**Kick-off: tracked bomb disposal robot**

Police bomb squads need a remotely driven tracked robot with an arm, a claw and cameras. It goes up to a suspect package, shows it, and moves it or fires a disruptor, while the technicians stay behind cover. We plan 60 a year.

**Work**
- Carry 5 kg at full reach, at least 1.4 m from the shoulder, over the front or either side on level ground.
- Draw an object 200 mm straight out from under a seat or shelf.
- Grip round bodies of 70 to 120 mm, and keep the grip when power fails.
- Main camera's eye at least 0.8 m above the ground.
- Two separate firing circuits for disruptors.

**Ground**
- Stairs of 35 degrees with 180 mm risers; 2.5 km/h on the flat.
- Doorways 0.7 m wide.

**Transport**
- The squads' vans have a space 2.0 m long, 0.7 m wide and 0.7 m high. The robot must fit in it without tools.
- Four people lift it: 90 kg at most.

**Power and safety**
- Two hours at an average of 250 W, on 25.6 V. The battery is changed in the field without tools.
- A stop button cuts every drive, while radio and pictures stay on.

**Environment:** outdoors, -20 to 60 °C, IP65.

**Given interfaces:** the squads' tools fit a flange to ISO 9409-1-50-4-M6; their antennas have type N connectors.

**Cost:** aim for a build cost of €40,000 each, with all tooling paid off by the first year's 60 robots.

**Design reasoning**

## What stairs, door and payload ask for

I design for about 80 kg plus 5 kg of payload. On 35 degree stairs that needs 85 × 9.81 × sin 35° = 478 N of pull. Nosings lie 180 / sin 35° = 314 mm apart, so a wheelbase of 676 mm always rests on at least two of them. At 1.6 m, 5 kg gives 78 N m at the shoulder, and the arm's own mass adds about 105 N m.

| Choice | Alternative | Why it loses | Taken |
|---|---|---|---|
| Climbing | Plain tracks on 264 mm high wheels | A 180 mm nosing meets the wheel 48 mm above its axle and pushes it down | Tracks with a flipper pair at each end |
| Hull | Welded tub | One shaft crosses the hull at each end, and weld distortion would put its bearings out of line | Dowelled, bolted plates |
| Arm joints | Worm gears | 0.2 degrees of backlash is 5.6 mm at 1.6 m, and wires must go round them | Hollow strain wave gears |
| Straight draw | Three rotary joints moving together | Any error between them lifts the package or presses it down | Telescopic forearm, 250 mm |
| High camera | Fixed mast | 0.94 m doesn't fit a 0.7 m space | Mast that folds back by hand |

## One axle for two belts

Each corner has a hollow 7075 axle in two 6006 bearings. It carries two equal acetal sprockets, for the 76 mm main track and the 40 mm flipper belt. Four aluminium sleeves drive both: 60 N m / (4 × 26 mm) = 577 N each, or 2.8 MPa on a 12 × 17 mm seat in the acetal. The screws clamp metal on metal, since acetal would creep under them.

A hollow 20 mm steel shaft runs through both axles of an end and turns its two flippers together. Its weakest sections are the 15 mm squares at the ends, which also hold M10 threads; they must be proved with 200 N m on one side.

The track motors sit at opposite corners and the flipper motors at the other two, so four 205 mm long motors fit across a 344 mm hull. All drive through 22 and 44 teeth of module 2.5. At peak the flipper teeth see 3,640 N / (16 × 2.5 × 0.33) = 275 MPa and are induction hardened. The track teeth see about 130 MPa and stay as they are.

## The arm, axis by axis

Turret, shoulder and elbow share one joint design in two gear sizes. Turret and elbow modules are alike, which serves the cost aim.

| Axis | Needs | Has |
|---|---|---|
| Track, each | 28 N m on the stairs | 30 rated, 60 peak |
| Flipper pair | 300 N × 0.265 m = 80 N m to lift one end | 160 |
| Turret | about 35 N m on a 10 degree slope | 80 |
| Shoulder | about 185 N m | 220; motor 2.3 × 160 = 368 before losses |
| Elbow | about 115 N m | 130; motor 1.4 × 160 = 224 before losses |
| Telescope | about 100 N, upright | 500 |
| Wrist pitch | about 20 N m | 35 |
| Wrist roll | 7.4 N m, load 150 mm off axis | 15 |
| Camera pan and tilt | at most about 0.3 N m | 2 each |

The joint brakes hold 1.5 × 160 = 240 N m. The turret gear's crossed roller bearing sees about 200 N m of tilt. I count on some 258 N m, which the supplier must confirm.

The upper arm is a milled channel that a screwed cover closes to a box. Bending gives it about 15 MPa. The telescope slides in an acetal piston and mouth bush that still span 154 mm when it is fully out.

The claw's screw pulls with 2,500 N. Each finger gets 1,250 × 20 / 88 = 284 N at its vee. The screw locks itself, so the grip outlasts the power.

## Materials and processes at 60 a year

A casting die would load its whole price on 60 robots. Only the two belt moulds and the dies that head and roll the studs are dedicated forming tools.

| Pieces | Material | Process | What it asks of the shape |
|---|---|---|---|
| Side plates, walls, main and rear decks | 6061 | Milled from plate and bar | Pockets with round corners, 2 mm skins |
| Belly pan | 7075 | Laser, two bends | 12 mm inside radius |
| Front deck, small arm covers | 5052 | Laser; the deck folded | Flat outlines |
| Axles, sleeves, pins | 7075 | Turned | Round forms, few milled flats |
| Flipper plates | 7075 | Laser, then milled | Channel open on one side |
| Gears, flipper shafts, hubs | 42CrMo4 | Turned; shafts sawn from tube, milled and ground; gears hobbed; bores broached | Straight teeth and through bores |
| Sprockets, tip wheels, rollers | Acetal | Turned, milled | Pockets open at the faces |
| Tracks | CR rubber on aramid cords | Press moulded | Hollow cleats open at the sides |
| Track studs | 5052 | Cold headed | One head, rolled neck |
| Joint housings and flanges | 6061 | Turned | Bearing and stator seats in one chucking |
| Arm links, mast fittings | 6061 | Milled; tubes sawn | Plugs that fit raw tube |
| Claw fork, fingers | 7075 | Milled | Open slots |
| Lead nut, crosshead | Phosphor bronze | Turned or milled, tapped | Through threads |
| Pads, gaskets | EPDM, foam | Laser cut | Flat |

## Power that stops safely

A 25.6 V, 30 Ah pack slides in through the right side, between the track's runs. Its door has two wing screws. Stop button and key switch lie in the contactor's coil circuit, so a stop cuts tracks, flippers and arm. Radio and cameras are fed from ahead of the contactor, and so are the small pan and tilt servos of the main camera. The track brakes release only with a controller output and a closed stop circuit. The firing circuits have their own key and arming relay, and at rest each pair of posts is shorted.

I buy motors, strain wave gears, bearings, seals, battery, radio, cameras and the two wrist actuators.

## Wires through the joints

One bus of supply, CAN and a thin coax runs through a 16 mm bore in each of the three large joints. An energy chain takes it along the telescope, and a slip ring feeds the endlessly rolling claw. There are no hoses.

## Building and servicing

1. Fit each side plate with axles, gears and motors on the bench.
2. Screw the walls to the left side, close with the right, and add the belly pan with its electronics.
3. Fit the low decks, lid, mast and head.
4. Fit sprockets, rollers, tracks and flippers.
5. Build turret and shoulder on the main deck, and close the hull with it.
6. Build the arm outward, laying the wires before its covers go on.

Jack bolts under the top rollers tension the tracks, and cams tension the flipper belts. Two ports under the rear lid serve for greasing the rear gears; for the front ones the front deck comes off.

## Check against the brief

- **5 kg at full reach:** joint torque is enough on paper; stability abeam is to be tested. The centre of mass then lies only about 10 mm inside the main track's edge. With the flippers' tips up, the robot would roll 4 degrees, which drops the package by about 0.1 m, before the flipper belts touch and widen the base, and I expect it would tip on a side slope of about 8 degrees. So before the arm reaches out abeam, laden or empty, the controller presses the flippers' tips on the ground, which moves the tipping edge out by 296 − 252 = 44 mm. It also limits reach on side slopes.
- **Reach:** met, 1.6 m.
- **Straight draw:** to be tested near the floor. The telescope draws 250 mm. If the upper arm stopped at level, the forearm would lie level only from 370 mm above the ground. Lower down it would slope, and shoulder and elbow would have to follow. I rejected just that above, so over the front, between the tracks, the shoulder turns up to 20 degrees past level. That lowers the level forearm by 400 × sin 20° = 137 mm to 233 mm. From wrist to fingertips it is 362 mm, so the claw reaches the floor when the wrist tips it down 40 degrees: 362 × sin 40° = 233 mm. At the hull's front edge the upper arm's underside is then 354 − 205 × tan 20° − 38 / cos 20° = 239 mm high, which clears the front deck's screws by 20 mm.
- **Grip:** 58 mm at the small end by geometry; the large end is to be tested. Holding without power: met, as the Tr10 × 2 screw's lead angle of 4 degrees is under the 6 degrees or so at which greased bronze would slip.
- **Camera eye:** met, 0.91 m.
- **Two firing circuits:** met; each pair of posts has its own relay, behind a shared arming stage.
- **Stairs:** to be tested. The pull takes 28 of the 30 N m rated before the tracks' own losses, so a climb may draw on the peak torque. For how long the motors bear that must be worked out with their supplier.
- **Speed:** met, 7.54 rad/s × 0.1175 m = 0.89 m/s, or 3.2 km/h.
- **Doorway:** met, 631 mm over the hub screws.
- **Van:** met, about 1.77 m long, 0.63 m wide and 0.63 m high with mast folded and telescope in.
- **Mass:** I aimed at 70 kg, but the tally comes to about 80 kg. That is under 90; to be weighed.
- **Two hours:** 768 Wh / 250 W = 3 h when warm; to be tested at -20 °C.
- **Battery change:** met with the flippers parked, as two wing screws free the door by hand. Folded in along the tracks, the flippers bar it, and a flat pack can't move them. So the controller must park them while there is charge left, which isn't in the model yet.
- **Stop button:** missed for the main camera's pan and tilt, which keep their 2 N m; every other drive is cut, and radio and pictures stay on. These two servos need a 12 V feed of their own, through a relay that the stop circuit holds closed; it costs one more wire in the mast's cord. The head's socket feeds them now, and its six poles are all in use, so the plugs on head and main board have to be worked out with it.
- **IP65 and temperature range:** to be tested.
- **Tool flange and antennas:** met, with four M6 on a 50 mm circle round a 31.5 mm pilot, and type N threads of 5/8-24.
- **Cost:** not costed; pieces, bought units, assembly and a sixtieth of the tooling have to be added up against the €40,000 before release. Shared joint modules, bought actuators and few moulds serve it.

Still open: the flipper tips will bend when the robot skids on them. Beside the sprocket's rim the flipper plate is only 8 mm thick. Its stress and the tip's deflection must be worked out, then tested, and the plate made thicker there if they are too high.

I haven't yet worked the changes for the stop button and for parking the flippers into the model that follows. They hold up its release.

design.py (build123d, millimetres) builds the pieces and their assembly, and ends with product, the parts list, where each made piece names the folder of its shop programs. Its other words: bodies: what moves as one, the first standing still; joins: how the copies of a body hold; joints: a tree, each at 0 in the pose drawn; stops: copies that meet at the end of a range; loops: pins that close a linkage; couples: gears, screws, belts and cables; cables: drawn only; order: each copy with the way it comes from, and how far; show: about six seconds of the product at work; yearly: how many are made in a year; spec: the ratings, loads, sizes and flows of such a product; drives: what moves each axis; tools: tool points with their payload; harnesses: wires and cables with their ends, holds and runs, cut to length. Part 1 of 6:

FILE: design.py
"""Tracked bomb disposal robot: two tracks, four flippers, a turreted telescopic arm with a claw, and a camera mast."""

from contextlib import contextmanager
from functools import cache
from math import acos, atan2, cos, degrees, dist, pi, radians, sin, tan

from build123d import *


X, Y, Z = Vector(1, 0, 0), Vector(0, 1, 0), Vector(0, 0, 1)  # right, forward, up
SIDES = (-1, 1)
CENTRE = [(0, 0)]
PITCH = {2: 0.4, 3: 0.5, 4: 0.7, 5: 0.8, 6: 1, 8: 1.25, 10: 1.5, 12: 1.5, 16: 1.5, 20: 1.5}
CLEAR = {3: 3.4, 4: 4.5, 5: 5.5, 6: 6.6, 8: 9}
SLIP, PRESS, JOURNAL = 0.04, 0.015, 0.01  # play of pilots and glued seats, off the shaft; grip of a bearing's seat (M7) and journal (k6)
PIN_GRIP, TUBE_PLAY = 0.03, 0.3  # a dowel's hole is reamed under size; a plug has play in a raw tube
EDGE_BREAK = 0.3  # cut edges that a hand meets are chamfered or tumbled before the coat; they are drawn square


def polar(r, angle, centre=(0, 0)):
    return (centre[0] + r * cos(radians(angle)), centre[1] + r * sin(radians(angle)))


def ring(d, count, start=0, centre=(0, 0)):
    return [polar(d / 2, start + 360 * k / count, centre) for k in range(count)]


def grid(us, vs):
    return [(u, v) for u in us for v in vs]


def shifted(points, by):
    return [(x + by[0], y + by[1]) for x, y in points]


def both(*sizes):
    return [side * size for size in sizes for side in SIDES]


# Hull
HULL_X, HULL_Y, WALL = 172, 420, 10
HULL_IN, EDGE_X, EDGE_Y = HULL_X - WALL, HULL_X - WALL / 2, HULL_Y - WALL / 2
FLOOR_Z, CHINE, CHINE_R, PAN_T, SHEET_T, BEND_R = 72, 52, 12, 2, 3, 4
CHINE_Y, CHINE_Z = HULL_Y - CHINE, FLOOR_Z + CHINE
LOW_Z, LOW_DECK_T = 214, 6
LOW_TOP = LOW_Z + LOW_DECK_T
DECK_Z, DECK_T = 248, 10
DECK_TOP = DECK_Z + DECK_T
STEP_REAR, STEP_FRONT = -165, 275
STEP_YS = (STEP_REAR + WALL / 2, STEP_FRONT - WALL / 2)
STEP_SCREW_XS, STEP_SCREW_Z, STEP_DOWEL_Z = (-154, 0, 154), 229, 219.5
FRONT_STEP_XS = (-154, 40, 154)  # a driver reaches the middle one past the parked shoulder
WALL_SCREW_ZS, WALL_DOWEL_Z, HULL_DOWEL = (135, 165), 192, (5, 16)
WALL_SCREWS = grid(both(EDGE_Y), WALL_SCREW_ZS) + grid(STEP_YS, [STEP_SCREW_Z])
WALL_DOWELS = grid(both(EDGE_Y), [WALL_DOWEL_Z]) + grid(STEP_YS, [STEP_DOWEL_Z])  # they keep the two sides' axles in line
DECK_EDGE_YS, REAR_EDGE_YS, FRONT_EDGE_YS = (-60, 26, 114, 206), (-358, -255, -185), (295, 350, 405)
DECK_SCREWS = grid(both(EDGE_X), DECK_EDGE_YS) + grid(STEP_SCREW_XS, STEP_YS[:1]) + grid(FRONT_STEP_XS, STEP_YS[1:])
REAR_DECK_SCREWS, REAR_WALL_SCREWS = grid(both(EDGE_X), REAR_EDGE_YS), grid(both(28, 84, 156), [1 - EDGE_Y])
FRONT_WALL_XS, FRONT_FLANGE_H, FRONT_FLANGE_SCREWS = both(55, 130), 22, grid(both(40, 136), [229])
FRONT_DECK_SCREWS = grid(both(EDGE_X), FRONT_EDGE_YS) + grid(FRONT_WALL_XS, [EDGE_Y])
PAN_SCREW_YS, PAN_WALL_XS = both(55, 165, 255, 340), (-120, 0, 120)
SKIN, HULL_SKIN, POCKET_R, RIM, RIB = 3, 2, 9, 7, 5
DECK_POCKETS = [(-160, -3, -153, -39), (3, 160, -153, -39), (-160, -3, -33, 81), (3, 160, -33, 81),
                (-160, -62, 91, 153), (62, 160, 91, 153), (-160, -62, 167, 263), (62, 160, 167, 263), (-54, -6, 224, 263), (6, 54, 224, 263)]
REAR_POCKETS = [(-91, -3, 132, 201), (3, 91, 132, 201)]
FRONT_POCKETS = [(-145, -61, 132, 197), (42, 145, 132, 197), (-56, 37, 132, 159)]
STEP_POCKETS = [(*xs, 218, 244) for xs in ((-145, -6), (6, 145))]
FRONT_STEP_POCKETS = [(*xs, 218, 244) for xs in ((-131, -46), (-34, 34), (46, 131))]
REAR_DECK_POCKETS = [(-80, -10, -408, -338), (-4, 66, -408, -338), (-158, -86, -262, -212)]

# Battery bay and electronics tray. The pack slides in through the right side, between the track's runs.
BATTERY, BATTERY_Z, BATTERY_NOSE, DOCK_T, DOCK_H = (300, 150, 78), 126, 6, 31, 30
BAY, BAY_R, BAY_RIM = (BATTERY[1] + 2, BATTERY[2] + 2), 9, 11
DOCK_PINS, DOCK_PLUG, DOCK_SCREWS, DOCK_STUD = grid((-38, 22), [0]), (-8, 0), grid((-56, 40), [0]), (-20, 14)
RAIL, RAIL_L, RAIL_YS, RAIL_RIVET_XS, RIVET_D = (20, 20, 1.5), 2 * HULL_IN - 2, (-54, 38), both(48, 144), 4
DOOR, DOOR_R, DOOR_T, DOOR_LAND, DOOR_GAP, DOOR_SCREWS = (174, 102), 20, 10, 9, 2, grid(both(96), [0])
DOOR_GASKET_T, BATTERY_PAD_FITTED = 3, 13  # both foams are squeezed by a third
NUT_BODY, NUT_HEAD = 9, 14  # blind nuts for the wing screws
TRAY, TRAY_Z = (-152, 152, -204, -82), FLOOR_Z + 10
TRAY_TOP = TRAY_Z + SHEET_T
TRAY_MOUNTS = grid(both(84), (-194, -90))
MAIN_BOARD, MAIN_BOARD_AT, MAIN_SPACER, BOARD_T = (150, 116), (0, -143), 8, 1.6
MAIN_BOARD_HOLES, STUD_BUSH_H = grid((-70, 0, 70), both(53)), 6.5
RADIO, RADIO_AT, RADIO_HOLES = (54, 84, 26), (-121, -137), grid(both(20), both(47))
CONTACTOR_AT, CONTACTOR_HOLES = (120, -165), grid(both(25), [0])
FUSE_AT, FUSE_HOLES = (120, -95), grid(both(26), [0])
TRAY_NUTS = shifted(CONTACTOR_HOLES, CONTACTOR_AT) + shifted(FUSE_HOLES, FUSE_AT)
SIDE_TIES, RIGHT_TIES, FRONT_TIE = grid(both(60), (190, 216)), [(-250, 125), (209, 178), (390, 180)], (110, 180)
FRONT_CAMERA_AT, SPEAKER_AT, VENT_AT = (0, 180), (-45, 175), (30, 175)

# Rear fittings
LATCH_X, LATCH_Z = 149, 165
LATCH_HOLES = grid(both(18), both(16))
LATCH_SCREWS = [(x + u, LATCH_Z + v) for x in both(LATCH_X) for u, v in LATCH_HOLES]
LATCH_PIVOT, LATCH_SWING = (-21, -16), 18
LID_Z, LID_FRONT, LID_GASKET_T, LID_SWING = LOW_TOP + 1, -367, 1.5, 108  # the latches hold a service lid, which stays shut in the field
LID_TOP = LID_Z + SHEET_T
GREASE_PORT, GREASE_PORTS = (46, 26), grid(both(121), [-394])  # under the lid's gaskets, over the rear gears
HINGE_X, HINGE_AT, HINGE_HOLES, HINGE_REACH = 117, (-363.5, LID_TOP + 2), both(8), (-8.5, 11.5)
KEEPER_W, KEEPER_T, KEEPER_HOLES = 46, 3, grid(both(18), [-EDGE_Y])
KEEPER_LIP = (206, 210)
KEEPER_SCREWS = [(x + u, y) for x in both(LATCH_X) for u, y in KEEPER_HOLES]
CROSSBAR_D, CROSSBAR_AT, CROSSBAR_SOCKET = 12, (-428, 215), 10
CROSSBAR_L = 2 * (LATCH_X + CROSSBAR_SOCKET) - KEEPER_W - 1
FOOT_X, FOOT_W, FOOT_T, FOOT_ZS, WING_ZS = 99, 46, 12, (126, 203), (138, 179)
HANDLE_D, HANDLE_AT, HANDLE_ARM_T = 22, (-470, 264), 8
HANDLE_L = 2 * (FOOT_X - HANDLE_ARM_T) - FOOT_W
HANDLE_SCREWS = grid([-HULL_Y - FOOT_T / 2], (166, 192))
PANEL, PANEL_TOP, PANEL_T = (-79, 130, -335, -175), 254, 3.5
PANEL_SCREWS = grid((PANEL[0] + 6, PANEL[1] - 6), (PANEL[2] + 6, PANEL[3] - 6))
STOP_AT, KEY_AT, CHARGE_AT, PANEL_GLAND_AT = (15, -305), (-14, -270), (60, -295), (-60, -323)
ARMING_KEY_AT = (36, -258)  # with room all round for a gloved thumb and finger
CHARGE_SCREWS = grid(both(12), both(12))
RED_POSTS, BLACK_POSTS = grid([112], (-290, -215)), grid([112], (-265, -240))
EYE_AT, COAX_GLANDS = (82, -352), [(-145, -200), (142, -329)]

# Running gear. Sizes along an axle are measured from the robot's middle.
AXLE_Y, AXLE_Z = 338, 132
TRACK_X, TRACK_W, FLIPPER_X, FLIPPER_W = 214, 76, 276, 40
WHEEL_R, WHEEL_W, WHEEL_TEETH, WHEEL_BORE = 115, 36, 24, 35
WHEEL_SCREWS, WHEEL_SEAT, WHEEL_HUB_D, WHEEL_DISH_D, AXLE_FLANGE_T = ring(52, 4), 17, 68, 205, 10
SLEEVE_D, SLEEVE_COLLAR_D, SLEEVE_SPIGOT = 12, 15, (9, 2)
SPOKES, SPOKE_W = 12, 5
BAND, LUG_R, RIB_W, RIB_H = 5, 6, 8, 6.5
TRACK_LUG_W = 20  # the main track's lugs leave a smooth lane over the cords on each side for the rollers
CORD_T, CORD_W = 1.2, 36  # the aramid cords lie on the pitch line, between the rows of studs
CORD_FOOT = (14, 17)  # along the belt from each lug
PITCH_R = WHEEL_R + BAND / 2
TIP_TEETH = 8
TIP_PITCH_R = PITCH_R * TIP_TEETH / WHEEL_TEETH
TIP_R = TIP_PITCH_R - BAND / 2
TRACK_CLEATS, FLIPPER_CLEATS, CLEAT_H, FLIPPER_CLEAT_H, CLEAT_FOOT, CLEAT_TOP, CLEAT_WALL = 34, 17, 12, 9, 28, 18, 4.5
STUD_X, STUD_HEAD, STUD_NECK, STUD_HORN, STUD_L = 24, 16, 6.5, 8, BAND + 14
ROLLER_R, ROLLER_W, ROLLER_HUB_D, ROLLER_Y, TOP_ROLLER_Y, TRACK_RISE = 36, 38, 24, 130, 190, 16
ROLLER_DROP = WHEEL_R - ROLLER_R
ROAD_ROLLERS, TOP_ROLLERS = grid(both(ROLLER_Y), [AXLE_Z - ROLLER_DROP]), grid(both(TOP_ROLLER_Y), [AXLE_Z + ROLLER_DROP + TRACK_RISE])
BRACKET_T, BRACKET_SCREWS, TENSION_SCREWS, TENSION_SLOT, BRACKET_END = 20, (42, 58), (42, 62), (24, 96), 8
JACK_Z, JACK_BLOCK, JACK_SCREWS, JACK_L = 92, (30, 10, 12), grid(both(9.5), [0]), 70
ROLLER_SCREWS = [(y, z + rise) for y, z in ROAD_ROLLERS for rise in BRACKET_SCREWS] + [(y, z - drop) for y, z in TOP_ROLLERS for drop in TENSION_SCREWS]
JACK_HOLES = [at for y, _ in TOP_ROLLERS for at in shifted(JACK_SCREWS, (y, JACK_Z))]
PIN_D, PIN_L = 16, 41.5
FLIPPER_L, FLIPPER_ANGLE = 265, 22.5
TIP_BEARING, TIP_FOOT_D, TIP_SLOT, CAM_R, CAM_TURN, CAM_STOP_D = (15, 28, 7), 30, (-7, 3), 19, 300, 7  # 6902
CAM_STOP = (FLIPPER_L - CAM_R - CAM_STOP_D / 2, 0)
PLATE_X, PLATE_T, PLATE_HUB_R, PLATE_TIP_R, PLATE_RIM, PLATE_LAND_D = 298, 6, 94, 30, 5, 68
SPINE_W, SPINE_H, SPINE_WALL, SPINE_GAP = 36, 12, 4, 2  # a channel on the plate's inner face, and its room to the wheels
HUB_D, HUB_L, HUB_FLANGE_T, HUB_SCREWS, HUB_WASHER, SQUARE = 27, 20, 3, ring(54, 6), (10.5, 25, 3), 15
SHAFT_D, SHAFT_BORE, SHAFT_SQUARE, SHAFT_END = 20, 8, SQUARE - 0.03, PLATE_X + PLATE_T + HUB_FLANGE_T - 0.5
SHAFT_SHOULDER, SHAFT_NOSE_D, SHAFT_LEAD = PLATE_X + PLATE_T - HUB_L, 19.2, 1.5  # the squared ends pass the O-rings, and a 15 degree cone opens them
AXLE_D, AXLE_FLATS, AXLE_START, AXLE_END, BUSH_D, BUSH_L, BUSH_FLANGE = 30, 27, 128, 282, 23, 20, 1.5
SHAFT_SEAL, SHAFT_SEAL_ROOM = 1.8, 2.4  # an O-ring behind the outer bush, squeezed by a sixth
AXLE_SQUARE, HUB_FACE, HUB_RELIEF = 30, FLIPPER_X - WHEEL_W / 2 + WHEEL_SEAT, 0.5  # the wheel plate seats on the sleeves, clear of the axle's shoulder
AXLE_BEARING, AXLE_SEAL = (30, 55, 13), (35, 55, 7)  # 6006 and its lip seal
CARRIER_D, CARRIER_FLANGE_T, CARRIER_SCREWS, AXLE_BOSS_D = 66, 6, ring(79, 6), 94
CARRIER_IN, AXLE_SHOULDER = HULL_X - 2 * AXLE_BEARING[2], HULL_X + AXLE_BEARING[2]

# Hull drives
MODULE, GEAR_TEETH, PINION_TEETH, BACKLASH = 2.5, 44, 22, 0.1
GEAR_CENTRES = MODULE * (GEAR_TEETH + PINION_TEETH) / 2
TRACK_MOTOR_ANGLE, FLIPPER_MOTOR_ANGLE = -15, 35
TRACK_MOTOR_AT, FLIPPER_MOTOR_AT = polar(GEAR_CENTRES, TRACK_MOTOR_ANGLE), polar(GEAR_CENTRES, FLIPPER_MOTOR_ANGLE)
TRACK_GEAR_W, FLIPPER_GEAR_W, COLLAR_L, FLIPPER_GEAR_X, FLIPPER_GEAR_L, GEAR_HUB_D, PINION_HUB = 10, 16, 14, 126, 54, 32, 10
KEY_W, KEY_L, KEY_SUNK = 6, 50, 3.5  # DIN 6885
MOTOR_D, MOTOR_L, MOTOR_PILOT, MOTOR_CIRCLE, MOTOR_SHAFT, MOTOR_KEY, MOTOR_SOCKET = 66, 205, 40, 52, 15, 5, (42, -188)
PILLARS, MOTOR_PLATE_T = [(49, -49), (120, -44), (106, 70), (26, 70)], 6
PILLAR_D, PILLAR_FOOT, PILLAR_SPIGOT, PILLAR_SEAT, SHORT_PILLAR, LONG_PILLAR, PILLAR_WASHER = 14, 20, 8.5, 3.5, 36, 68, (6.4, 18, 1.6)
NOSE_BEARING, TAIL_BEARING, CUP_FLOOR = (25, 42, 9), (25, 37, 7), 2  # 6905 and 6805, one at each end of the flipper pinion
CUP_X, CUP_L = HULL_IN - LONG_PILLAR, CUP_FLOOR + NOSE_BEARING[2]
PINION_XS = (FLIPPER_GEAR_X - FLIPPER_GEAR_W - 1, FLIPPER_GEAR_X + 1)
PINION_GRUB_X = PINION_XS[1] + 4
PINION_JOURNALS = ((CUP_X + CUP_FLOOR, CUP_X + CUP_L), (HULL_IN - 0.3, HULL_IN + TAIL_BEARING[2]))

# Arm joints. The strain wave gears have the sizes of the hollow simple units, size 25 and 32.
SIZE_25 = dict(d=110, circle=102, m=4, out_d=85, out_circle=77, ring=24, length=34, cup=61, stator=26, seal=(85, 91, 4))
SIZE_32 = dict(d=142, circle=132, m=5, out_d=110, out_circle=100, ring=28, length=42, cup=80, stator=36, seal=(110, 118, 5))
BARREL_D, STATOR_D, STATOR_Z, ROTOR_D, ROTOR_SEAT, SHAFT_SEAT = 114, 85, -10, 52, 28, 24
ROTOR_BEARING, ROTOR_SEAL, NOSE_SEAL, SHAFT_FLATS = (25, 37, 7), (25, 35, 4), (24, 32, 4), 23  # 6805; the two seals shut the gear's grease in
ROTOR_RING, OUTPUT_RING, RING_GAP = (24, 34, 3.2), (18, 34, 4.2), 1.4  # each magnet ring runs 0.5 off its chip
POLE_W, POLE_PAIRS, NONIUS_STEP = 1.5, 32, 3.6  # the tracks that an iC-MU150 reads; the nonius track lies inside the master track
ENCODER_R, RING_LIP = POLE_PAIRS * POLE_W / pi - NONIUS_STEP / 2, (19.5, 1)  # the rotor's ring carries its tracks on a lip over the shaft's end
SHIELD_T, SHIELD_PILOT, SHIELD_CIRCLE = 6, 82, 99
SHIELD_SCREWS, LINK_SCREWS = ring(SHIELD_CIRCLE, 4), ring(SHIELD_CIRCLE, 4, 30) + ring(SHIELD_CIRCLE, 4, 60)
BRAKE_D, BRAKE_T, BRAKE_SCREWS = 58, 12, ring(50, 3, 60)
JOINT_BOARD_D, JOINT_BOARD_BORE, JOINT_BOARD_HOLES, JOINT_SPACER, LEAD_AT = 80, 20, ring(70, 3, 60), 18, (35, 0)
FLANGE_T, LINK_PILOT, LINK_FLOOR, WIRE_TUBE_D = 6, 40, 6, 18
TUBE_BUSH, TUBE_BUSH_SUNK = (WIRE_TUBE_D + 0.02, 20, 15), 0.5  # ISO 3547, in the rotor shaft's tail: it centres the wire tube beside the output's ring

# Arm. x is measured from the turret's axis in all its links.
TURRET_Y, TURRET_YAW, TURRET_RECESS, TURRET_PLATE_T = 160, 5, 1, 12
TURRET_FACE = DECK_Z + TURRET_RECESS - SIZE_25["ring"]
TURRET_PLATE_Z = TURRET_FACE + SIZE_25["length"] + FLANGE_T
SHOULDER_Y, SHOULDER_Z, SHOULDER_R, LUG_Y, LUG_T = 55, 354, 75, 84, 14
SHOULDER_RISE = SHOULDER_Z - TURRET_PLATE_Z - TURRET_PLATE_T
UPPER_L, UPPER_X, UPPER_W, UPPER_WAIST, UPPER_HUB_R, COVER_T = 400, -73, 37, 76, 62, 2
SHOULDER_FACE, ELBOW_FACE = (UPPER_X + FLANGE_T + size["length"] for size in (SIZE_32, SIZE_25))
BRACKET_XS = (UPPER_X + 1, SHOULDER_FACE - 0.5)
LUG_SCREWS = grid((-63, -41), both(LUG_Y))
GLAND_INSERT, INSERT_HOLES = (10, 8, 20), {2.3: ring(5.8, 4, 45), 1.6: CENTRE, 0.9: ring(6.8, 2)}  # a hole for each wire of the arm's bus
CAP_L, CAP_D, CAP_PORT = 62, 88, 46
UPPER_COVER_SCREWS = ([polar(57.5, angle) for angle in (-90, 0, 90)] + [polar(52.5, angle, (-UPPER_L, 0)) for angle in (90, 180, 270)]
                      + grid(range(-326, -73, 36), both(33.5)))  # close enough to make a box that takes the turret's torque
UPPER_TIES = grid((-110, 110 - UPPER_L), [0])
FOREARM_PITCH, FOREARM_X, FOREARM_UP = 13, 41, 16
BOX_XS, BOX_TOP, BOX_L, BOX_FLOOR, BOX_SPIGOT = (13, 67), 62, 150, 5, 25
BOX_LOW = 2 * FOREARM_UP - BOX_TOP
BOX_COVER_SCREWS = [(-51, 56), (0, -52.5), (60, 57), (75, -25), (140, 56), (140, -24)]
BOX_PORT, BOX_FUSE, TUBE_TIE = (54, 100), (78, 38), (228, -10)
BOX_BLANKS, BOX_REAR_BLANK = [BOX_COVER_SCREWS[0], BOX_COVER_SCREWS[2]], (BOX_XS[0] + BOX_FLOOR / 2, 8)
TUBE, TUBE_END = (50, 90, 3), 590
TUBE_SCREW_Y = BOX_L + 12
TUBE_SCREWS = grid([TUBE_SCREW_Y], both(33))
TUBE_PANELS, TUBE_PANEL_DEPTH = [(190, 265), (290, 365), (390, 465)], 1.2
INNER, INNER_L, STROKE, EXTENDED, GLIDE = (30, 60, 3), 390, 250, 190, 0.5  # the acetal guides run free from -20 to 60 degrees
GLIDE_FILM, GIB_D, GIB_T, GIB_RIM, GIB_SPRING, GIB_SQUEEZE = 0.03, 12, 4.5, 1, (8, 3), 0.5  # rubber-backed gibs press the slide to the right with 90 N at each guide
BUSH_GIBS, PISTON_GIBS = grid([-15], both(17)), grid([-10], both(28))
WIPER_T, WIPER_GRIP, WIPER_SCREWS = 1.5, 0.3, grid(both(15), both(37))
GUIDE_L, GUIDE_SCREWS = 30, grid([-20], both(36))
PISTON_L, PLUG_L, PLUG_SCREWS = 20, 32, (8, 24)
NUT_D, NUT_L, NUT_FLANGE_T, NUT_SCREWS = 18, 18, 5, ring(30, 4, 45)
SPINDLE_MOTOR_D, SPINDLE_FLANGE_T, SPINDLE_BOSS, SPINDLE_MOTOR_L, SPINDLE_SCREWS = 36, 4, 6, 70, grid(both(12), both(23))
INNER_START = BOX_L + BOX_SPIGOT + SPINDLE_BOSS + NUT_FLANGE_T + PISTON_L
SPINDLE_END, STOP_WASHER = SPINDLE_BOSS + STROKE + NUT_FLANGE_T + NUT_L, (4.3, 15, 2)
WRIST_R, WRIST_NECK, WRIST_W, WRIST_FLOOR = 47, 52, 88, 6
WRIST_Y = INNER_START + EXTENDED + INNER_L + WRIST_NECK
WRIST_COVER_SCREWS = [polar(43.8, 45), polar(43.8, -60), (-46, 41), (-46, -27)]
WRIST_PORT, WRIST_STOP = (75, 0), (-44, 0)
PITCH_D, PITCH_L, PITCH_OUT_D, PITCH_SCREWS, PITCH_OUT_SCREWS, PITCH_PILOT = 80, 52, 52, ring(68, 6), ring(40, 6), 26
KNUCKLE_XS, KNUCKLE_R, KNUCKLE_FACE, ROLL_X = (-76, -2), 38, 42, -40
KNUCKLE_COVER_SCREWS = [(-33.5, 0), (33, 34), (33, -34)]
ROLL_D, ROLL_L, ROLL_PILOT, ROLL_FLANGE_T, ROLL_SCREWS = 64, 55, 44, 6, grid(both(28), both(28))
CLAW_CAMERA_AT, CLAW_CAMERA_HOLES = (ROLL_X, 132), grid(both(21), [0])  # its lens looks over the barrel's front edge
CAMERA_ARM_SCREWS, CAMERA_ARM_TIE, KNUCKLE_PORT = shifted(grid(both(12), [34]), (ROLL_X, 0)), (ROLL_X, 72), (ROLL_X, 8)
WRIST_PITCH = -20
TOOL_D, TOOL_PILOT, TOOL_SCREWS = 63, 31.5, ring(50, 4)  # ISO 9409-1-50-4-M6
CLAW_BARREL_L, FORK_BASE, FORK_GAP, FORK_CHEEK, CLAW_MOTOR_L = 72, 8, 20, 6, 48
CLAW_MOTOR_SCREWS = grid(both(13), both(5))
FINGER_X, FINGER_Z, FINGER_LEVER, FINGER_SWING, FINGER_PIN, KNOB_D, PAD_T, PAD_ZS = 35, 30, 20, 20, 8, 12, 3, (144, 163)
JAW_APEX, JAW_ANGLE, JAW_L, JAW_W, JAW_T, JAW_PAD = (2.5, 88), 32, 48, 48, 4, (5, 47)  # the vees close round pipes of 58 to 141 mm
FINGER_T, CROSSHEAD_L = FORK_GAP - 0.4, 24
CLAW_STROKE = FINGER_LEVER * sin(radians(FINGER_SWING))
CHAIN_X, CHAIN_W, CHAIN_H, CHAIN_PITCH, CHAIN_R, CHAIN_LOOP_Y = 48, 22, 15, 20, 38, 175
TROUGH, TROUGH_YS, TROUGH_SCREW, TROUGH_TIES = (26, 10, 1.5), (-385, 0), -6, (-205, -370)  # measured from the wrist's axis
CHAIN_Z, CHAIN_END_Y, CHAIN_TAB = FOREARM_UP + WRIST_R + TROUGH[2] + CHAIN_H / 2, 215, 8
CHAIN_ANCHOR, CHAIN_TIE = -42, 20

# Mast, head and antennas
MAST_X, MAST_Y, MAST_W, MAST_WALL, MAST_ZS = -121, -302, 56, 3, (366, 681)
HEEL_W, HEEL_ZS, HEEL_STEP = MAST_W - 2 * MAST_WALL - TUBE_PLAY, (250, 410), 318
CHEEK_TOP, PIVOT_Z, LOCK_Z, HEEL_RECESS = 362, 275, 335, 8
PIVOT_D, PIVOT_L, MAST_FOLD, STOP_PIN, LOCK_D, LOCK_STROKE = 10, 20, 80, (8, 80), 8, 10
CHEEK_T, CHEEK_PLAY, HEEL_GRUB_ZS = 15, 1, (262, 275)
CHEEK_FACE = HEEL_W / 2 + CHEEK_PLAY + CHEEK_T
CHEEK_XS = [MAST_X + x for x in both(CHEEK_FACE - CHEEK_T / 2)]
FRICTION_WASHER, PIVOT_WASHER, DISC_SPRING = (10.5, 32, CHEEK_PLAY), (10.5, 18, 1.6), (10.2, 20, 1.1)
DISC_SPRING_FITTED = (PIVOT_L - CHEEK_PLAY - CHEEK_T - PIVOT_WASHER[2]) / 2  # free 1.55: 1.5 kN a side, which brakes the mast with 15 N m
QUADRANT_R, QUADRANT_T, FOLDED_LOCK = 70, 10, polar(LOCK_Z - PIVOT_Z, 90 - MAST_FOLD, (0, PIVOT_Z))
STOP_PIN_BACK = HEEL_W / 2 - HEEL_RECESS + STOP_PIN[0] / 2
STOP_PIN_AT = (-STOP_PIN_BACK, PIVOT_Z - STOP_PIN_BACK * tan(radians(MAST_FOLD / 2)))  # the heel lies on it both upright and folded
CHEEK_FEET = both(17)
CHEEK_SCREWS = grid(CHEEK_XS, [MAST_Y + y for y in CHEEK_FEET])
CLIP_ZS = (310, 349)
HEEL_SCREWS, MAST_CAP_SCREWS = grid(both(17), [378]), grid(both(15), [657])
POST_D, POST_ZS, SOCKET_TOP, POST_SCREW_Z = 25, (692, 772), 736, 718
PAN_OFFSET, STEM_D, STEM_Z, COLLAR_D = 69, 28, 716, 36
CLAMP_W, CLAMP_SLIT, CLAMP_SPLIT = 22, 4.6, 33.5
STEM_CLAMP_SCREWS, POST_CLAMP_SCREWS = grid([43], both(8)), grid([23], both(8))
HEAD_Z, HEAD_PAN, HEAD_YS, TILT_Z = 785, 6, (-23, 25), 123
YOKE_X, UPRIGHT_XS, YOKE_ARM_X, YOKE_BEAM = 70, (-38, -18), 60, 47
HEAD_SCREWS = [(-65, 93), (-65, 0), (-28, 145), (-22, 46), (22, 5), (65, 42), (65, -1)]
SERVO_SHAFT, SERVO_FLAT, PAN_SERVO_SCREWS, TILT_SCREWS, HEAD_SOCKET_Z = 14, 6, ring(25, 4, 45), ring(41, 4, 45), 21
CAMERA_XS, CAMERA_L, CAMERA_H, CAMERA_FLOOR, CAMERA_COVER_T = (-10, 54), 116, 56, 10, 4
CAMERA_SCREWS, LENS_X, ZOOM_SCREW_YS, TRUNNION_THREAD, TRUNNION_L = grid(both(52), both(22)), 22, (0, 30), 13, 21
REAR_CAMERA_Z, REAR_CAMERA_HOLES = 500, grid(both(19), [0])
ANTENNA_D, ANTENNA_X, N_THREAD, N_PITCH = 28, 202, 15.875, 25.4 / 24  # type N, 5/8-24
DATA_BASE, VIDEO_BASE = 20, 2
HOLDER_H, HOLDER_W, HOLDER_SCREWS = 80, 28, grid(both(9), [0])
LEFT_ARM_Z, LEFT_ARM_T, LEFT_ARM_FLANGE, LEFT_ARM_SCREWS = 484, 12, (7, 32), grid(both(9), (-19, -27))
RIGHT_ARM_Z, RIGHT_ARM_H, GALLOWS_T, GALLOWS_X, GALLOWS_ZS = 368, 28, 12, 159, (232, 250, 290)
ANTENNA_FOOT_SCREWS, RIGHT_ARM_BLANK = grid([GALLOWS_X - 4], (MAST_Y + 13, MAST_Y + 29)), (-17, -19)


# ---- Sketches and features that many pieces share


def outline(*points):
    """A polygon; a third number rounds that corner."""
    with BuildSketch() as s:
        Polygon(*(p[:2] for p in points), align=None)
        for p in points:
            if len(p) > 2:
                fillet(s.vertices().sort_by_distance((*p[:2], 0))[0], p[2])
    return s.sketch


def panel(u0, u1, v0, v1, r=0):
    with BuildSketch() as s:
        with Locations(((u0 + u1) / 2, (v0 + v1) / 2)):
            RectangleRounded(u1 - u0, v1 - v0, r) if r else Rectangle(u1 - u0, v1 - v0)
    return s.sketch


def block(w, h, r=0, at=(0, 0)):
    return panel(at[0] - w / 2, at[0] + w / 2, at[1] - h / 2, at[1] + h / 2, r)


def bays(panels):
    return merged(*(panel(*bay, POCKET_R) for bay in panels))


def discs(d, points=CENTRE):
    with BuildSketch() as s:
        with Locations(*points):
            Circle(d / 2)
    return s.sketch


def hexagon(flats):
    with BuildSketch() as s:
        RegularPolygon(flats / 2, 6, major_radius=False)
    return s.sketch


def merged(*shapes, less=(), within=None, r=0):
    """Shapes joined, others taken away, and every corner that is left rounded."""
    with BuildSketch() as s:
        add(list(shapes))
        if less:
            add(list(less), mode=Mode.SUBTRACT)
        if within:
            add(within, mode=Mode.INTERSECT)
        if r:
            ends = [(e @ t, e % t) for e in s.edges() for t in (0, 1)]
            ways = lambda v: [way for at, way in ends if (at - Vector(v)).length < 1e-4]
            fillet([v for v in s.vertices() if ways(v)[0].cross(ways(v)[1]).length > 0.02], r)
    return s.sketch


def half_section(*points):
    """The half section (diameter, z) of a turned piece; a third number chamfers that corner."""
    corners, path = [Vector(p[0] / 2, p[1]) for p in points], []
    for k, p in enumerate(points):
        here, others = corners[k], (corners[k - 1], corners[(k + 1) % len(points)])
        path += [here + (other - here).normalized() * p[2] for other in others] if len(p) > 2 else [here]
    return Plane.XZ * outline(*((v.X, v.Y) for v in path))


def pad(sketch, axis, start, end, mode=Mode.ADD):
    """Extrudes a sketch along X (drawn in y, z), Y (x, z) or Z (x, y) from one level to another."""
    plane = Plane.YZ if axis == X else Plane.XZ if axis == Y else Plane.XY
    extrude(Pos(axis * min(start, end)) * (plane * sketch), amount=abs(end - start), dir=axis, mode=mode)


def pocket(sketch, axis, start, end):
    pad(sketch, axis, start, end, Mode.SUBTRACT)


def on(way, level, points=CENTRE):
    """Places on the face that looks along way; the points hold the two other coordinates."""
    k = [abs(c) for c in way].index(1)
    return [Plane(origin=(*p[:k], level, *p[k:]), x_dir=Y if k == 0 else X, z_dir=way).location for p in points]


def boss(places, d, height):
    with Locations(*places):
        Cylinder(d / 2, height, align=(Align.CENTER, Align.CENTER, Align.MIN))


def drill(places, d, depth):
    with Locations(*places):
        Cylinder(d / 2, depth, align=(Align.CENTER, Align.CENTER, Align.MAX), mode=Mode.SUBTRACT)


def tap(places, m, depth):
    """A blind thread, with its core hole three pitches deeper."""
    drill(places, m, depth)
    drill(places, round(m - PITCH[m], 1), depth + 3 * PITCH[m])


def dowel_hole(places):
    """Blind, with the drill's point; the dowel slips in."""
    d, depth = HULL_DOWEL[0] + PIN_GRIP, HULL_DOWEL[1] / 2
    drill(places, d, depth)
    with Locations(*(at * Pos(0, 0, -depth) for at in places)):
        Cone(0, d / 2, 0.3 * d, align=(Align.CENTER, Align.CENTER, Align.MAX), mode=Mode.SUBTRACT)


def sink(places, d, mouth):
    with Locations(*places):
        Cone(d / 2, mouth / 2, (mouth - d) / 2, align=(Align.CENTER, Align.CENTER, Align.MAX), mode=Mode.SUBTRACT)


def countersink(places, m, depth):
    drill(places, CLEAR[m], depth)
    sink(places, CLEAR[m], 2.24 * m)  # ISO 10642


def counterbore(places, m, sunk, depth):
    drill(places, CLEAR[m], depth)
    drill(places, {4: 7.5, 5: 10, 6: 11, 8: 15}[m], sunk)


def seat(places, d, depth):
    """A bore that fits, with its lead-in."""
    drill(places, d, depth)
    sink(places, d, d + 1)


def gear_outline(teeth):
    """Involute teeth of 20 degrees, the first on the x axis."""
    pitch_r, involute = MODULE * teeth / 2, lambda a: tan(a) - a
    base, root, tip = pitch_r * cos(radians(20)), pitch_r - 1.25 * MODULE, pitch_r + MODULE
    half = lambda r: degrees((pi * MODULE / 2 - BACKLASH) / 2 / pitch_r + involute(radians(20)) - involute(acos(min(base / r, 1))))
    radii = [max(base, root), (max(base, root) + pitch_r) / 2, pitch_r, pitch_r + MODULE / 2, tip]
    step = 360 / teeth
    with BuildLine() as tooth:
        for side in SIDES:
            flank = [polar(r, side * half(r)) for r in radii]
            ThreePointArc(*flank[:3])
            ThreePointArc(*flank[2:])
            if root < base:
                Line(polar(root, side * half(root)), flank[0])
        Line(polar(tip, -half(tip)), polar(tip, half(tip)))
        Line(polar(root, half(root)), polar(root, step - half(root)))
    with BuildSketch() as s:
        make_face([edge.rotate(Axis.Z, k * step) for edge in tooth.edges() for k in range(teeth)])
    return s.sketch


def belt_spans(wheels):
    """For wheels (u, v, radius) in anticlockwise order: each with the next, the angle at which the belt meets that, and its wrap."""
    pairs = list(zip(wheels, wheels[1:] + wheels[:1]))
    angles = [degrees(atan2(b[1] - a[1], b[0] - a[0]) - acos((a[2] - b[2]) / dist(a[:2], b[:2]))) for a, b in pairs]
    return [(a, b, angle, (after - angle) % 360) for (a, b), angle, after in zip(pairs, angles, angles[1:] + angles[:1])]


def belt_outline(wheels, grow=0):
    with BuildSketch() as s:
        with BuildLine():
            for a, b, angle, wrap in belt_spans(wheels):
                Line(polar(a[2] + grow, angle, a), polar(b[2] + grow, angle, b))
                CenterArc(b[:2], b[2] + grow, angle, wrap)
        make_face()
    return s.sketch


def belt_stations(wheels, count, phase=0):
    """Evenly spaced places on the pitch line, y outward; on the first wheel one lies at the angle phase."""
    spans = belt_spans(wheels)
    ends = [(Vector(polar(a[2], angle, a)), Vector(polar(b[2], angle, b))) for a, b, angle, _ in spans]
    step = sum((q - p).length + radians(wrap) * b[2] for (p, q), (_, b, _, wrap) in zip(ends, spans)) / count
    run, places = radians(round(phase - spans[0][2], 6) % (360 / WHEEL_TEETH)) * wheels[0][2], []
    for (p, q), (_, b, angle, wrap) in zip(ends, spans):
        straight = (q - p).length
        while run < straight + radians(wrap) * b[2]:
            turn = angle + degrees(max(run - straight, 0) / b[2])
            at = p + (q - p) * (run / straight) if run < straight else Vector(polar(b[2], turn, b))
            places.append(Pos(at) * Rot(0, 0, turn - 90))
            run += step
        run -= straight + radians(wrap) * b[2]
    return places[:count]


# ---- Standard parts

CAP, BUTTON, SUNK, GRUB = "Cap screw", "Button screw", "Countersunk screw", "Set screw"
STANDARDS = {CAP: "ISO4762", BUTTON: "ISO7380", SUNK: "ISO10642", GRUB: "ISO4026"}


@cache
def make_screw(kind, m, length):
    cap, button, key = {2: (3.8, 3.5, 1.3), 3: (5.5, 5.7, 2), 4: (7, 7.6, 2.5), 5: (8.5, 9.5, 3), 6: (10, 10.5, 4), 8: (13, 14, 5), 10: (16, 17.5, 6)}[m]
    head = {CAP: [(m, 0), (cap, 0), (cap, m, m / 10)],
            BUTTON: [(m, 0), (button, 0), (button, 0.08 * m), (0.9 * button, 0.22 * m), (0.7 * button, 0.42 * m), (0.45 * button, 0.55 * m)],
            SUNK: [(m, -0.62 * m), (2.24 * m, 0)],
            GRUB: [(m, 0)]}[kind]
    top = head[-1][1]
    with BuildPart() as p:
        revolve(half_section((0, -length), (m, -length, m / 10), *head, (0, top)), Axis.Z)
        pocket(hexagon({CAP: 0.8 * m, GRUB: m / 2}.get(kind, key)), Z, top, top - 0.4 * m)
    return p.part


@cache
def make_ring(bore, outside, width):
    """Seals and washers."""
    with BuildPart() as p:
        revolve(half_section((bore, 0), (outside, 0), (outside, width), (bore, width)), Axis.Z)
    return p.part


def make_inner_ring(bore, outside, width):
    return make_ring(bore, bore + 0.32 * (outside - bore), width)


def make_outer_ring(bore, outside, width):
    return make_ring(bore + 0.32 * (outside - bore) + 0.4, outside, width)


@cache
def make_jack_bolt():
    with BuildPart() as p:
        revolve(half_section((0, -JACK_L), (6, -JACK_L, 0.6), (6, 0), (0, 0)), Axis.Z)
        pad(hexagon(10), Z, 0, 4)
    return p.part


@cache
def make_nut(m, flats, height):
    with BuildPart() as p:
        pad(hexagon(flats), Z, 0, height)
        drill(on(Z, height), m, height)
    return p.part


@cache
def make_disc_spring():
    (bore, outside, t), height = DISC_SPRING, DISC_SPRING_FITTED
    with BuildPart() as p:
        revolve(half_section((bore, height - t), (outside, 0), (outside, t), (bore, height)), Axis.Z)
    return p.part


@cache
def make_clinch_nut():
    with BuildPart() as p:
        revolve(half_section((4, -0.9), (5.4, -0.9), (5.4, 0), (7.9, 0), (7.9, 2), (4, 2)), Axis.Z)
    return p.part


@cache
def make_blind_rivet():
    grip = PAN_T + RAIL[2]
    with BuildPart() as p:
        revolve(half_section((0, 1.3), (8, 1.3, 1), (8, 0), (RIVET_D, 0), (RIVET_D, -grip), (6, -grip), (6, -grip - 2, 0.8), (RIVET_D, -grip - 2),
                             (RIVET_D, -grip - 4.5, 0.5), (0, -grip - 4.5)), Axis.Z)
    return p.part


@cache
def make_dowel(d, length):
    with BuildPart() as p:
        revolve(half_section((0, 0), (d, 0, d / 10), (d, length, d / 10), (0, length)), Axis.Z)
    return p.part


@cache
def make_spacer(length):
    with BuildPart() as p:
        pad(hexagon(5), Z, 0, length)
        boss(on(-Z, 0), 3, 5)
        drill(on(Z, length), 3, 6)
    return p.part


@cache
def make_gland(m, bore):
    with BuildPart() as p:
        revolve(half_section((bore, -8), (m, -8), (m, 5.5), (m + 4.5, 5.5), (m + 4.5, m + 5), (m, m + 10), (bore, m + 10)), Axis.Z)
        pad(merged(hexagon(m + 3), less=[discs(bore)]), Z, 0, 3.5)
    return p.part


@cache
def make_turret_gland():
    d, low, high = GLAND_INSERT
    with BuildPart() as p:
        add(make_gland(16, d - 1))
        drill(on(Z, high), d, high - low)
    return p.part


@cache
def make_gland_insert():
    """The gland's cap squeezes it shut round each wire"""
    d, low, high = GLAND_INSERT
    with BuildPart() as p:
        pad(merged(discs(d), less=[discs(*holes) for holes in INSERT_HOLES.items()]), Z, low, high)
    return p.part


@cache
def make_grommet(wall):
    with BuildPart() as p:
        revolve(half_section((8, -wall), (12.4, -wall, 0.5), (12.4, 0), (16, 0), (16, 2, 1), (8, 2, 1)), Axis.Z)
    return p.part


@cache
def make_coax_grommet():
    with BuildPart() as p:
        revolve(half_section((4, -10), (5.7, -10, 0.3), (5.7, 0), (8, 0), (8, 1.5, 0.5), (4, 1.5)), Axis.Z)
    return p.part


@cache
def make_post_plug():
    with BuildPart() as p:
        revolve(half_section((0, -8), (POST_D - 8.1, -8, 1), (POST_D - 8.1, 0), (POST_D - 1, 0), (POST_D - 1, 1.5, 1), (0, 1.5)), Axis.Z)
    return p.part


@cache
def make_wing_screw():
    with BuildPart() as p:
        revolve(half_section((0, -20), (6, -20, 0.6), (6, 0), (13, 0), (10, 8), (0, 8)), Axis.Z)
        pad(outline((-5, 1), (5, 1), (15, 10, 3), (12, 18, 3), (0, 7), (-12, 18, 3), (-15, 10, 3)), X, -1.5, 1.5)
    return p.part


@cache
def make_tether_eye():
    with BuildPart() as p:
        revolve(half_section((0, -13), (8, -13, 0.8), (8, 0), (20, 0), (16, 6), (0, 6)), Axis.Z)
        with Locations(*on(Y, 0, [(0, 20)])):
            Torus(14, 4)
    return p.part


@cache
def make_circlip(groove, outside, t):
    with BuildPart() as p:
        pad(merged(discs(outside, [(-0.8, 0)]), less=[discs(groove), panel(0, outside, -2, 2)]), Z, 0, t)
    return p.part


@cache
def make_shaft_key():
    with BuildPart() as p:
        with BuildSketch(Plane.YZ.offset(SHAFT_D / 2 - KEY_SUNK)):
            SlotOverall(KEY_L, KEY_W, rotation=90)
        extrude(amount=KEY_W)
    return p.part


# ---- Hull. Its plates are drawn about the hull's datum, on the floor amid the axles.


def chine_places(end, xs, y, lift=0):
    """Places on the sloping underside at the rear (-1) or front (1), lift outside the side plates' edge."""
    way = Vector(0, end, -1).normalized()
    return [Plane(origin=Vector(x, end * y, FLOOR_Z + y - CHINE_Y) + way * lift, x_dir=X, z_dir=way).location for x in xs]


def pan_edge_places(xs, lift=0):
    return on(-Z, FLOOR_Z - lift, grid(xs, PAN_SCREW_YS)) + [at for end in SIDES for at in chine_places(end, xs, CHINE_Y + CHINE / 2, lift)]


PAN_SCREWS = pan_edge_places(both(EDGE_X), PAN_T) + [at for end in SIDES for at in chine_places(end, PAN_WALL_XS, EDGE_Y + 1, PAN_T)]


def side_pockets(side):
    """What is milled out of a side plate between its rim, ribs and bosses"""
    low, high, waist, end, frame = FLOOR_Z + RIM, DECK_Z - RIM, LOW_Z - 15, AXLE_Y - AXLE_BOSS_D / 2, [size + 2 * BAY_RIM for size in BAY]
    room = outline((-end, low), (end, low), (end, waist), (STEP_FRONT - WALL - 2, waist), (STEP_FRONT - WALL - 2, high),
                   (STEP_REAR + WALL + 2, high), (STEP_REAR + WALL + 2, waist), (-end, waist))
    corner = merged(panel(AXLE_Y + 6, HULL_Y - 14, 150, waist - 3), less=[discs(AXLE_BOSS_D, [(AXLE_Y, AXLE_Z)])])
    lintel = BATTERY_Z + (frame[1] - RIB) / 2  # the rib over the bay; each road roller's land tapers up to it from the sill
    sill = outline((122, 0), (300, 0), (300, 95), (279, 95), (270, 86), (238, 86), (228, 99), (172, 99), (162, 86), (138, 86), (138, 119),
                   (ROLLER_Y + RIB / 2, lintel), (ROLLER_Y - RIB / 2, lintel), (122, 119))
    ribs = [block(*frame, 0, (0, BATTERY_Z)), block(2 * TOP_ROLLER_Y, RIB, 0, (0, lintel)), block(RIB, 200, 0, (DECK_EDGE_YS[1], DECK_Z)),
            *(block(14, 400, 0, (y, AXLE_Z)) for y, _ in TOP_ROLLERS), panel(TOP_ROLLER_Y, DECK_EDGE_YS[-1] + 14, DECK_Z - 22, DECK_Z), sill, sill.mirror(Plane.YZ)]
    bosses = [discs(35, grid(DECK_EDGE_YS[:-1], [DECK_Z])), discs(26, grid(both(AXLE_Y - PILLARS[2][0]), [AXLE_Z + PILLARS[2][1]])),
              block(100, 120, 25, (-side * (end - 22), LOW_Z))]
    if side > 0:
        bosses.append(block(2 * DOOR_SCREWS[1][0] + 18, 18, 8.5, (0, BATTERY_Z)))
    return merged(room, corner, corner.mirror(Plane.YZ), less=ribs + bosses, r=6.5)

def side_plate(side):
    out, face, edge = X * side, side * HULL_X, [side * EDGE_X]
    axles = grid(both(AXLE_Y), [AXLE_Z])
    by_axles = lambda points, ends=SIDES: on(-out, side * HULL_IN, [(end * (AXLE_Y - u), AXLE_Z + v) for end in ends for u, v in points])
    with BuildPart() as p:
        pad(outline((-CHINE_Y, FLOOR_Z, CHINE_R), (CHINE_Y, FLOOR_Z, CHINE_R), (HULL_Y, CHINE_Z), (HULL_Y, LOW_Z), (STEP_FRONT, LOW_Z, BEND_R + PAN_T),
                    (STEP_FRONT, DECK_Z), (STEP_REAR, DECK_Z), (STEP_REAR, LOW_Z), (-HULL_Y, LOW_Z), (-HULL_Y, CHINE_Z)), X, side * HULL_IN, face)
        pocket(side_pockets(side), X, side * HULL_IN, side * (HULL_X - HULL_SKIN))
        if side > 0:
            pocket(block(*BAY, BAY_R, (0, BATTERY_Z)), X, HULL_IN, HULL_X)
            drill(on(out, face, shifted(DOOR_SCREWS, (0, BATTERY_Z))), NUT_BODY, WALL)
        else:
            pocket(bays([(*both(BAY[0] / 2), BATTERY_Z + low, BATTERY_Z + low + 34) for low in (-40, 6)]), X, -HULL_IN, HULL_SKIN - HULL_X)
            drill(on(out, face, shifted(DOCK_SCREWS, (0, BATTERY_Z))), 5, WALL)
        drill(on(out, face, axles), CARRIER_D, WALL)
        drill(by_axles([FLIPPER_MOTOR_AT], [-side]), TAIL_BEARING[1] + SLIP, TAIL_BEARING[2])
        drill(by_axles([FLIPPER_MOTOR_AT], [-side]), TAIL_BEARING[1] - 4, WALL - HULL_SKIN)
        drill(on(out, face, [(y + u, z + v) for y, z in axles for u, v in CARRIER_SCREWS] + JACK_HOLES), 5, WALL)
        drill(by_axles(PILLARS), CLEAR[6], WALL)
        drill(by_axles(PILLARS), PILLAR_SPIGOT, PILLAR_SEAT)
        drill(on(out, face, WALL_SCREWS), CLEAR[5], WALL)
        drill(on(out, face, WALL_DOWELS), HULL_DOWEL[0] - PIN_GRIP, WALL)
        drill(on(out, face, ROLLER_SCREWS), 6, WALL)
        tap(on(Z, DECK_Z, grid(edge, DECK_EDGE_YS)) + on(Z, LOW_Z, grid(edge, REAR_EDGE_YS + FRONT_EDGE_YS)), 5, 11.5)
        tap(pan_edge_places(edge) + on(-Y, -HULL_Y, [at for at in LATCH_SCREWS if at[0] in edge]), 4, 9.5)
    return p.part


@cache
def make_left_side_plate():
    return side_plate(-1)


@cache
def make_right_side_plate():
    return side_plate(1)


def end_wall_section(end):
    return [(end * HULL_Y, LOW_Z), (end * (HULL_Y - WALL), LOW_Z), (end * (HULL_Y - WALL), CHINE_Z - WALL), (end * HULL_Y, CHINE_Z)]


def end_wall(end, pockets):
    pad(outline(*end_wall_section(end)), X, -HULL_IN, HULL_IN)
    pocket(bays(pockets), Y, end * (HULL_Y - WALL), end * (HULL_Y - HULL_SKIN))
    for side in SIDES:
        tap(on(X * side, side * HULL_IN, grid([end * EDGE_Y], WALL_SCREW_ZS)), 5, 11.5)
        dowel_hole(on(X * side, side * HULL_IN, [(end * EDGE_Y, WALL_DOWEL_Z)]))
    drill(chine_places(end, PAN_WALL_XS, EDGE_Y + 1), 4, 16)


@cache
def make_rear_wall():
    with BuildPart() as p:
        end_wall(-1, REAR_POCKETS)
        drill(on(-Y, -HULL_Y, [at for at in LATCH_SCREWS if abs(at[0]) < HULL_IN]), 4, WALL)
        drill(on(-Y, -HULL_Y, grid(both(FOOT_X), WING_ZS)), NUT_BODY, WALL)
        tap(on(Z, LOW_Z, REAR_WALL_SCREWS), 4, 8.5)
    return p.part


@cache
def make_front_wall():
    with BuildPart() as p:
        end_wall(1, FRONT_POCKETS)
        tap(on(Z, LOW_Z, grid(FRONT_WALL_XS, [EDGE_Y])), 5, 11.5)
        drill(on(Y, HULL_Y, [FRONT_CAMERA_AT, SPEAKER_AT]), 20, WALL)
        drill(on(Y, HULL_Y, [VENT_AT]), 12, WALL)
    return p.part


def step_wall(pockets, screw_xs):
    pad(panel(-WALL / 2, WALL / 2, LOW_Z, DECK_Z), X, -HULL_IN, HULL_IN)
    pocket(bays(pockets), Y, WALL / 2, HULL_SKIN - WALL / 2)
    tap(on(Z, DECK_Z, grid(screw_xs, [0])), 5, 11.5)
    for side in SIDES:
        tap(on(X * side, side * HULL_IN, [(0, STEP_SCREW_Z)]), 5, 11.5)
        dowel_hole(on(X * side, side * HULL_IN, [(0, STEP_DOWEL_Z)]))


@cache
def make_step_wall():
    with BuildPart() as p:
        step_wall(STEP_POCKETS, STEP_SCREW_XS)
    return p.part


@cache
def make_front_step_wall():
    with BuildPart() as p:
        step_wall(FRONT_STEP_POCKETS, [-x for x in FRONT_STEP_XS])
        drill(on(Y, WALL / 2, FRONT_FLANGE_SCREWS), 4, WALL)
    return p.part


@cache
def make_blind_nut():
    """Pressed in from inside, so that the hull stays shut when its wing screw is out"""
    with BuildPart() as p:
        revolve(half_section((0, 0.3 - WALL), (NUT_BODY + PIN_GRIP, 0.3 - WALL, 0.5), (NUT_BODY + PIN_GRIP, 0), (NUT_HEAD, 0), (NUT_HEAD, 6, 1), (0, 6)), Axis.Z)
        tap(on(-Z, 0.3 - WALL), 6, 10)
    return p.part


@cache
def make_belly_pan():
    """Hard alloy, as it is the skid that the robot bellies on."""
    skew, knee = PAN_T * cos(radians(45)), CHINE_Y + PAN_T * tan(radians(22.5))
    with BuildPart() as p:
        pad(outline((-HULL_Y, CHINE_Z), (-HULL_Y - skew, CHINE_Z - skew), (-knee, FLOOR_Z - PAN_T, CHINE_R + PAN_T),
                    (knee, FLOOR_Z - PAN_T, CHINE_R + PAN_T), (HULL_Y + skew, CHINE_Z - skew), (HULL_Y, CHINE_Z),
                    (CHINE_Y, FLOOR_Z, CHINE_R), (-CHINE_Y, FLOOR_Z, CHINE_R)), X, -HULL_X, HULL_X)
        drill(PAN_SCREWS, 5, PAN_T)
        drill(on(Z, FLOOR_Z, grid(RAIL_RIVET_XS, RAIL_YS)), RIVET_D + 0.1, PAN_T)
        drill(on(Z, FLOOR_Z, TRAY_MOUNTS), CLEAR[3], PAN_T)
    return p.part


@cache
def make_battery_rail():
    """A cross member of the pan. The two lie unevenly in the pack's grooves, so it goes in one way only"""
    with BuildPart() as p:
        pad(box_section(*RAIL), X, -RAIL_L / 2, RAIL_L / 2)
        drill(on(-Z, -RAIL[1] / 2, grid(RAIL_RIVET_XS, [0])), RIVET_D + 0.1, RAIL[2])
    return p.part


def door_outline(inset=0):
    return block(*(size - 2 * inset for size in DOOR), DOOR_R - inset)


@cache
def make_battery_door():
    """Its ears seat on the side plate and set the gasket's squeeze"""
    with BuildPart() as p:
        pad(merged(door_outline(), block(2 * DOOR_SCREWS[1][0] + 16, 20, 8), r=6.5), Z, 0, DOOR_GAP + DOOR_T)
        pocket(block(DOOR[0] + 1, 2 * DOOR[1]), Z, 0, DOOR_GAP)
        pocket(door_outline(DOOR_LAND), Z, 0, DOOR_GAP + DOOR_T - HULL_SKIN)
        drill(on(-Z, 0, DOOR_SCREWS), CLEAR[6], DOOR_GAP + DOOR_T)
    return p.part


@cache
def make_door_gasket():
    with BuildPart() as p:
        pad(merged(door_outline(), less=[door_outline(DOOR_LAND)]), Z, 0, DOOR_GASKET_T)
    return p.part


@cache
def make_battery_pad():
    """Presses the pack into its dock with 180 N, and takes up 2 mm either way in its length"""
    with BuildPart() as p:
        pad(block(120, 30, 2), Z, 0, BATTERY_PAD_FITTED)
    return p.part


@cache
def make_electronics_tray():
    with BuildPart() as p:
        pad(panel(*TRAY, 6), Z, 0, SHEET_T)
        pocket(merged(*(block(56, 100, 8, (x, MAIN_BOARD_AT[1])) for x in both(35)), block(36, 76, 8, RADIO_AT)), Z, 0, SHEET_T)
        drill(on(Z, SHEET_T, TRAY_MOUNTS), CLEAR[3], SHEET_T)
        drill(on(Z, SHEET_T, shifted(MAIN_BOARD_HOLES, MAIN_BOARD_AT) + shifted(RADIO_HOLES, RADIO_AT)), 3, SHEET_T)
        drill(on(Z, SHEET_T, TRAY_NUTS), 5.4, SHEET_T)  # clinch nuts
    return p.part


@cache
def make_main_deck():
    turret, (_, seal_d, seal_w) = [(0, TURRET_Y)], SIZE_25["seal"]
    with BuildPart() as p:
        pad(panel(-HULL_X, HULL_X, STEP_REAR, STEP_FRONT, 2), Z, 0, DECK_T)
        pocket(bays(DECK_POCKETS), Z, 0, DECK_T - HULL_SKIN)
        drill(on(Z, DECK_T, turret), SIZE_25["out_d"] + 2, DECK_T)
        seat(on(Z, DECK_T, turret), seal_d, seal_w)
        drill(on(-Z, 0, turret), SIZE_25["d"], TURRET_RECESS)
        counterbore(on(Z, DECK_T, ring(SIZE_25["circle"], 12, 15, turret[0])), 4, 5, DECK_T)
        drill(on(Z, DECK_T, DECK_SCREWS), CLEAR[5] + 0.3, DECK_T)
    return p.part


def hinge_screws(leaf):
    """On the lid (0) or on the deck (1)."""
    return [(x + u, HINGE_AT[0] + HINGE_REACH[leaf]) for x in both(HINGE_X) for u in HINGE_HOLES]


@cache
def make_rear_deck():
    t = LOW_DECK_T
    with BuildPart() as p:
        pad(outline((-HULL_X, -HULL_Y, 2), (HULL_X, -HULL_Y, 2), (HULL_X, STEP_REAR), (-HULL_X, STEP_REAR)), Z, 0, t)
        pocket(panel(-HULL_X, HULL_X, STEP_REAR - 1.5, STEP_REAR), Z, 0, 1.5)  # clears the side plates' milled corner and holds the sealant's bead
        pocket(panel(PANEL[0] + 8, PANEL[1] - 8, PANEL[2] + 14, PANEL[3] - 14, 8), Z, 0, t)
        pocket(merged(*(block(*GREASE_PORT, 6.5, at) for at in GREASE_PORTS)), Z, 0, t)
        pocket(bays(REAR_DECK_POCKETS), Z, 0, t - HULL_SKIN)
        drill(on(Z, t, REAR_DECK_SCREWS), CLEAR[5] + 0.3, t)
        countersink(on(Z, t, REAR_WALL_SCREWS), 4, t)
        drill(on(Z, t, hinge_screws(1)), 3, t)
        countersink(on(-Z, 0, CHEEK_SCREWS), 6, t)
        countersink(on(-Z, 0, ANTENNA_FOOT_SCREWS), 6, t)
        drill(on(Z, t, PANEL_SCREWS), 4, t)
        drill(on(Z, t, [EYE_AT]), 8, t)
        drill(on(Z, t, COAX_GLANDS), 12, t)
    return p.part


@cache
def make_rear_lid():
    with BuildPart() as p:
        pad(panel(-HULL_X, HULL_X, -HULL_Y, LID_FRONT, 2), Z, 0, SHEET_T)
        drill(on(Z, SHEET_T, KEEPER_SCREWS), 4, SHEET_T)
        drill(on(Z, SHEET_T, hinge_screws(0)), 3, SHEET_T)
    return p.part


@cache
def make_lid_gasket():
    with BuildPart() as p:
        pad(merged(block(*(size + 12 for size in GREASE_PORT), 12.5), less=[block(*GREASE_PORT, 6.5)]), Z, 0, LID_GASKET_T)
    return p.part


@cache
def make_front_deck():
    """Its rear edge is folded up and screwed to the step wall"""
    y, t, h = STEP_FRONT, PAN_T, FRONT_FLANGE_H
    with BuildPart() as p:
        pad(outline((HULL_Y, 0), (HULL_Y, t), (y + t, t, BEND_R), (y + t, h), (y, h), (y, 0, BEND_R + t)), X, -HULL_X, HULL_X)
        drill(on(Z, t, FRONT_DECK_SCREWS), CLEAR[5] + 0.3, t)
        drill(on(Y, y + t, shifted(FRONT_FLANGE_SCREWS, (0, -LOW_Z))), CLEAR[4] + 0.3, t)
    return p.part
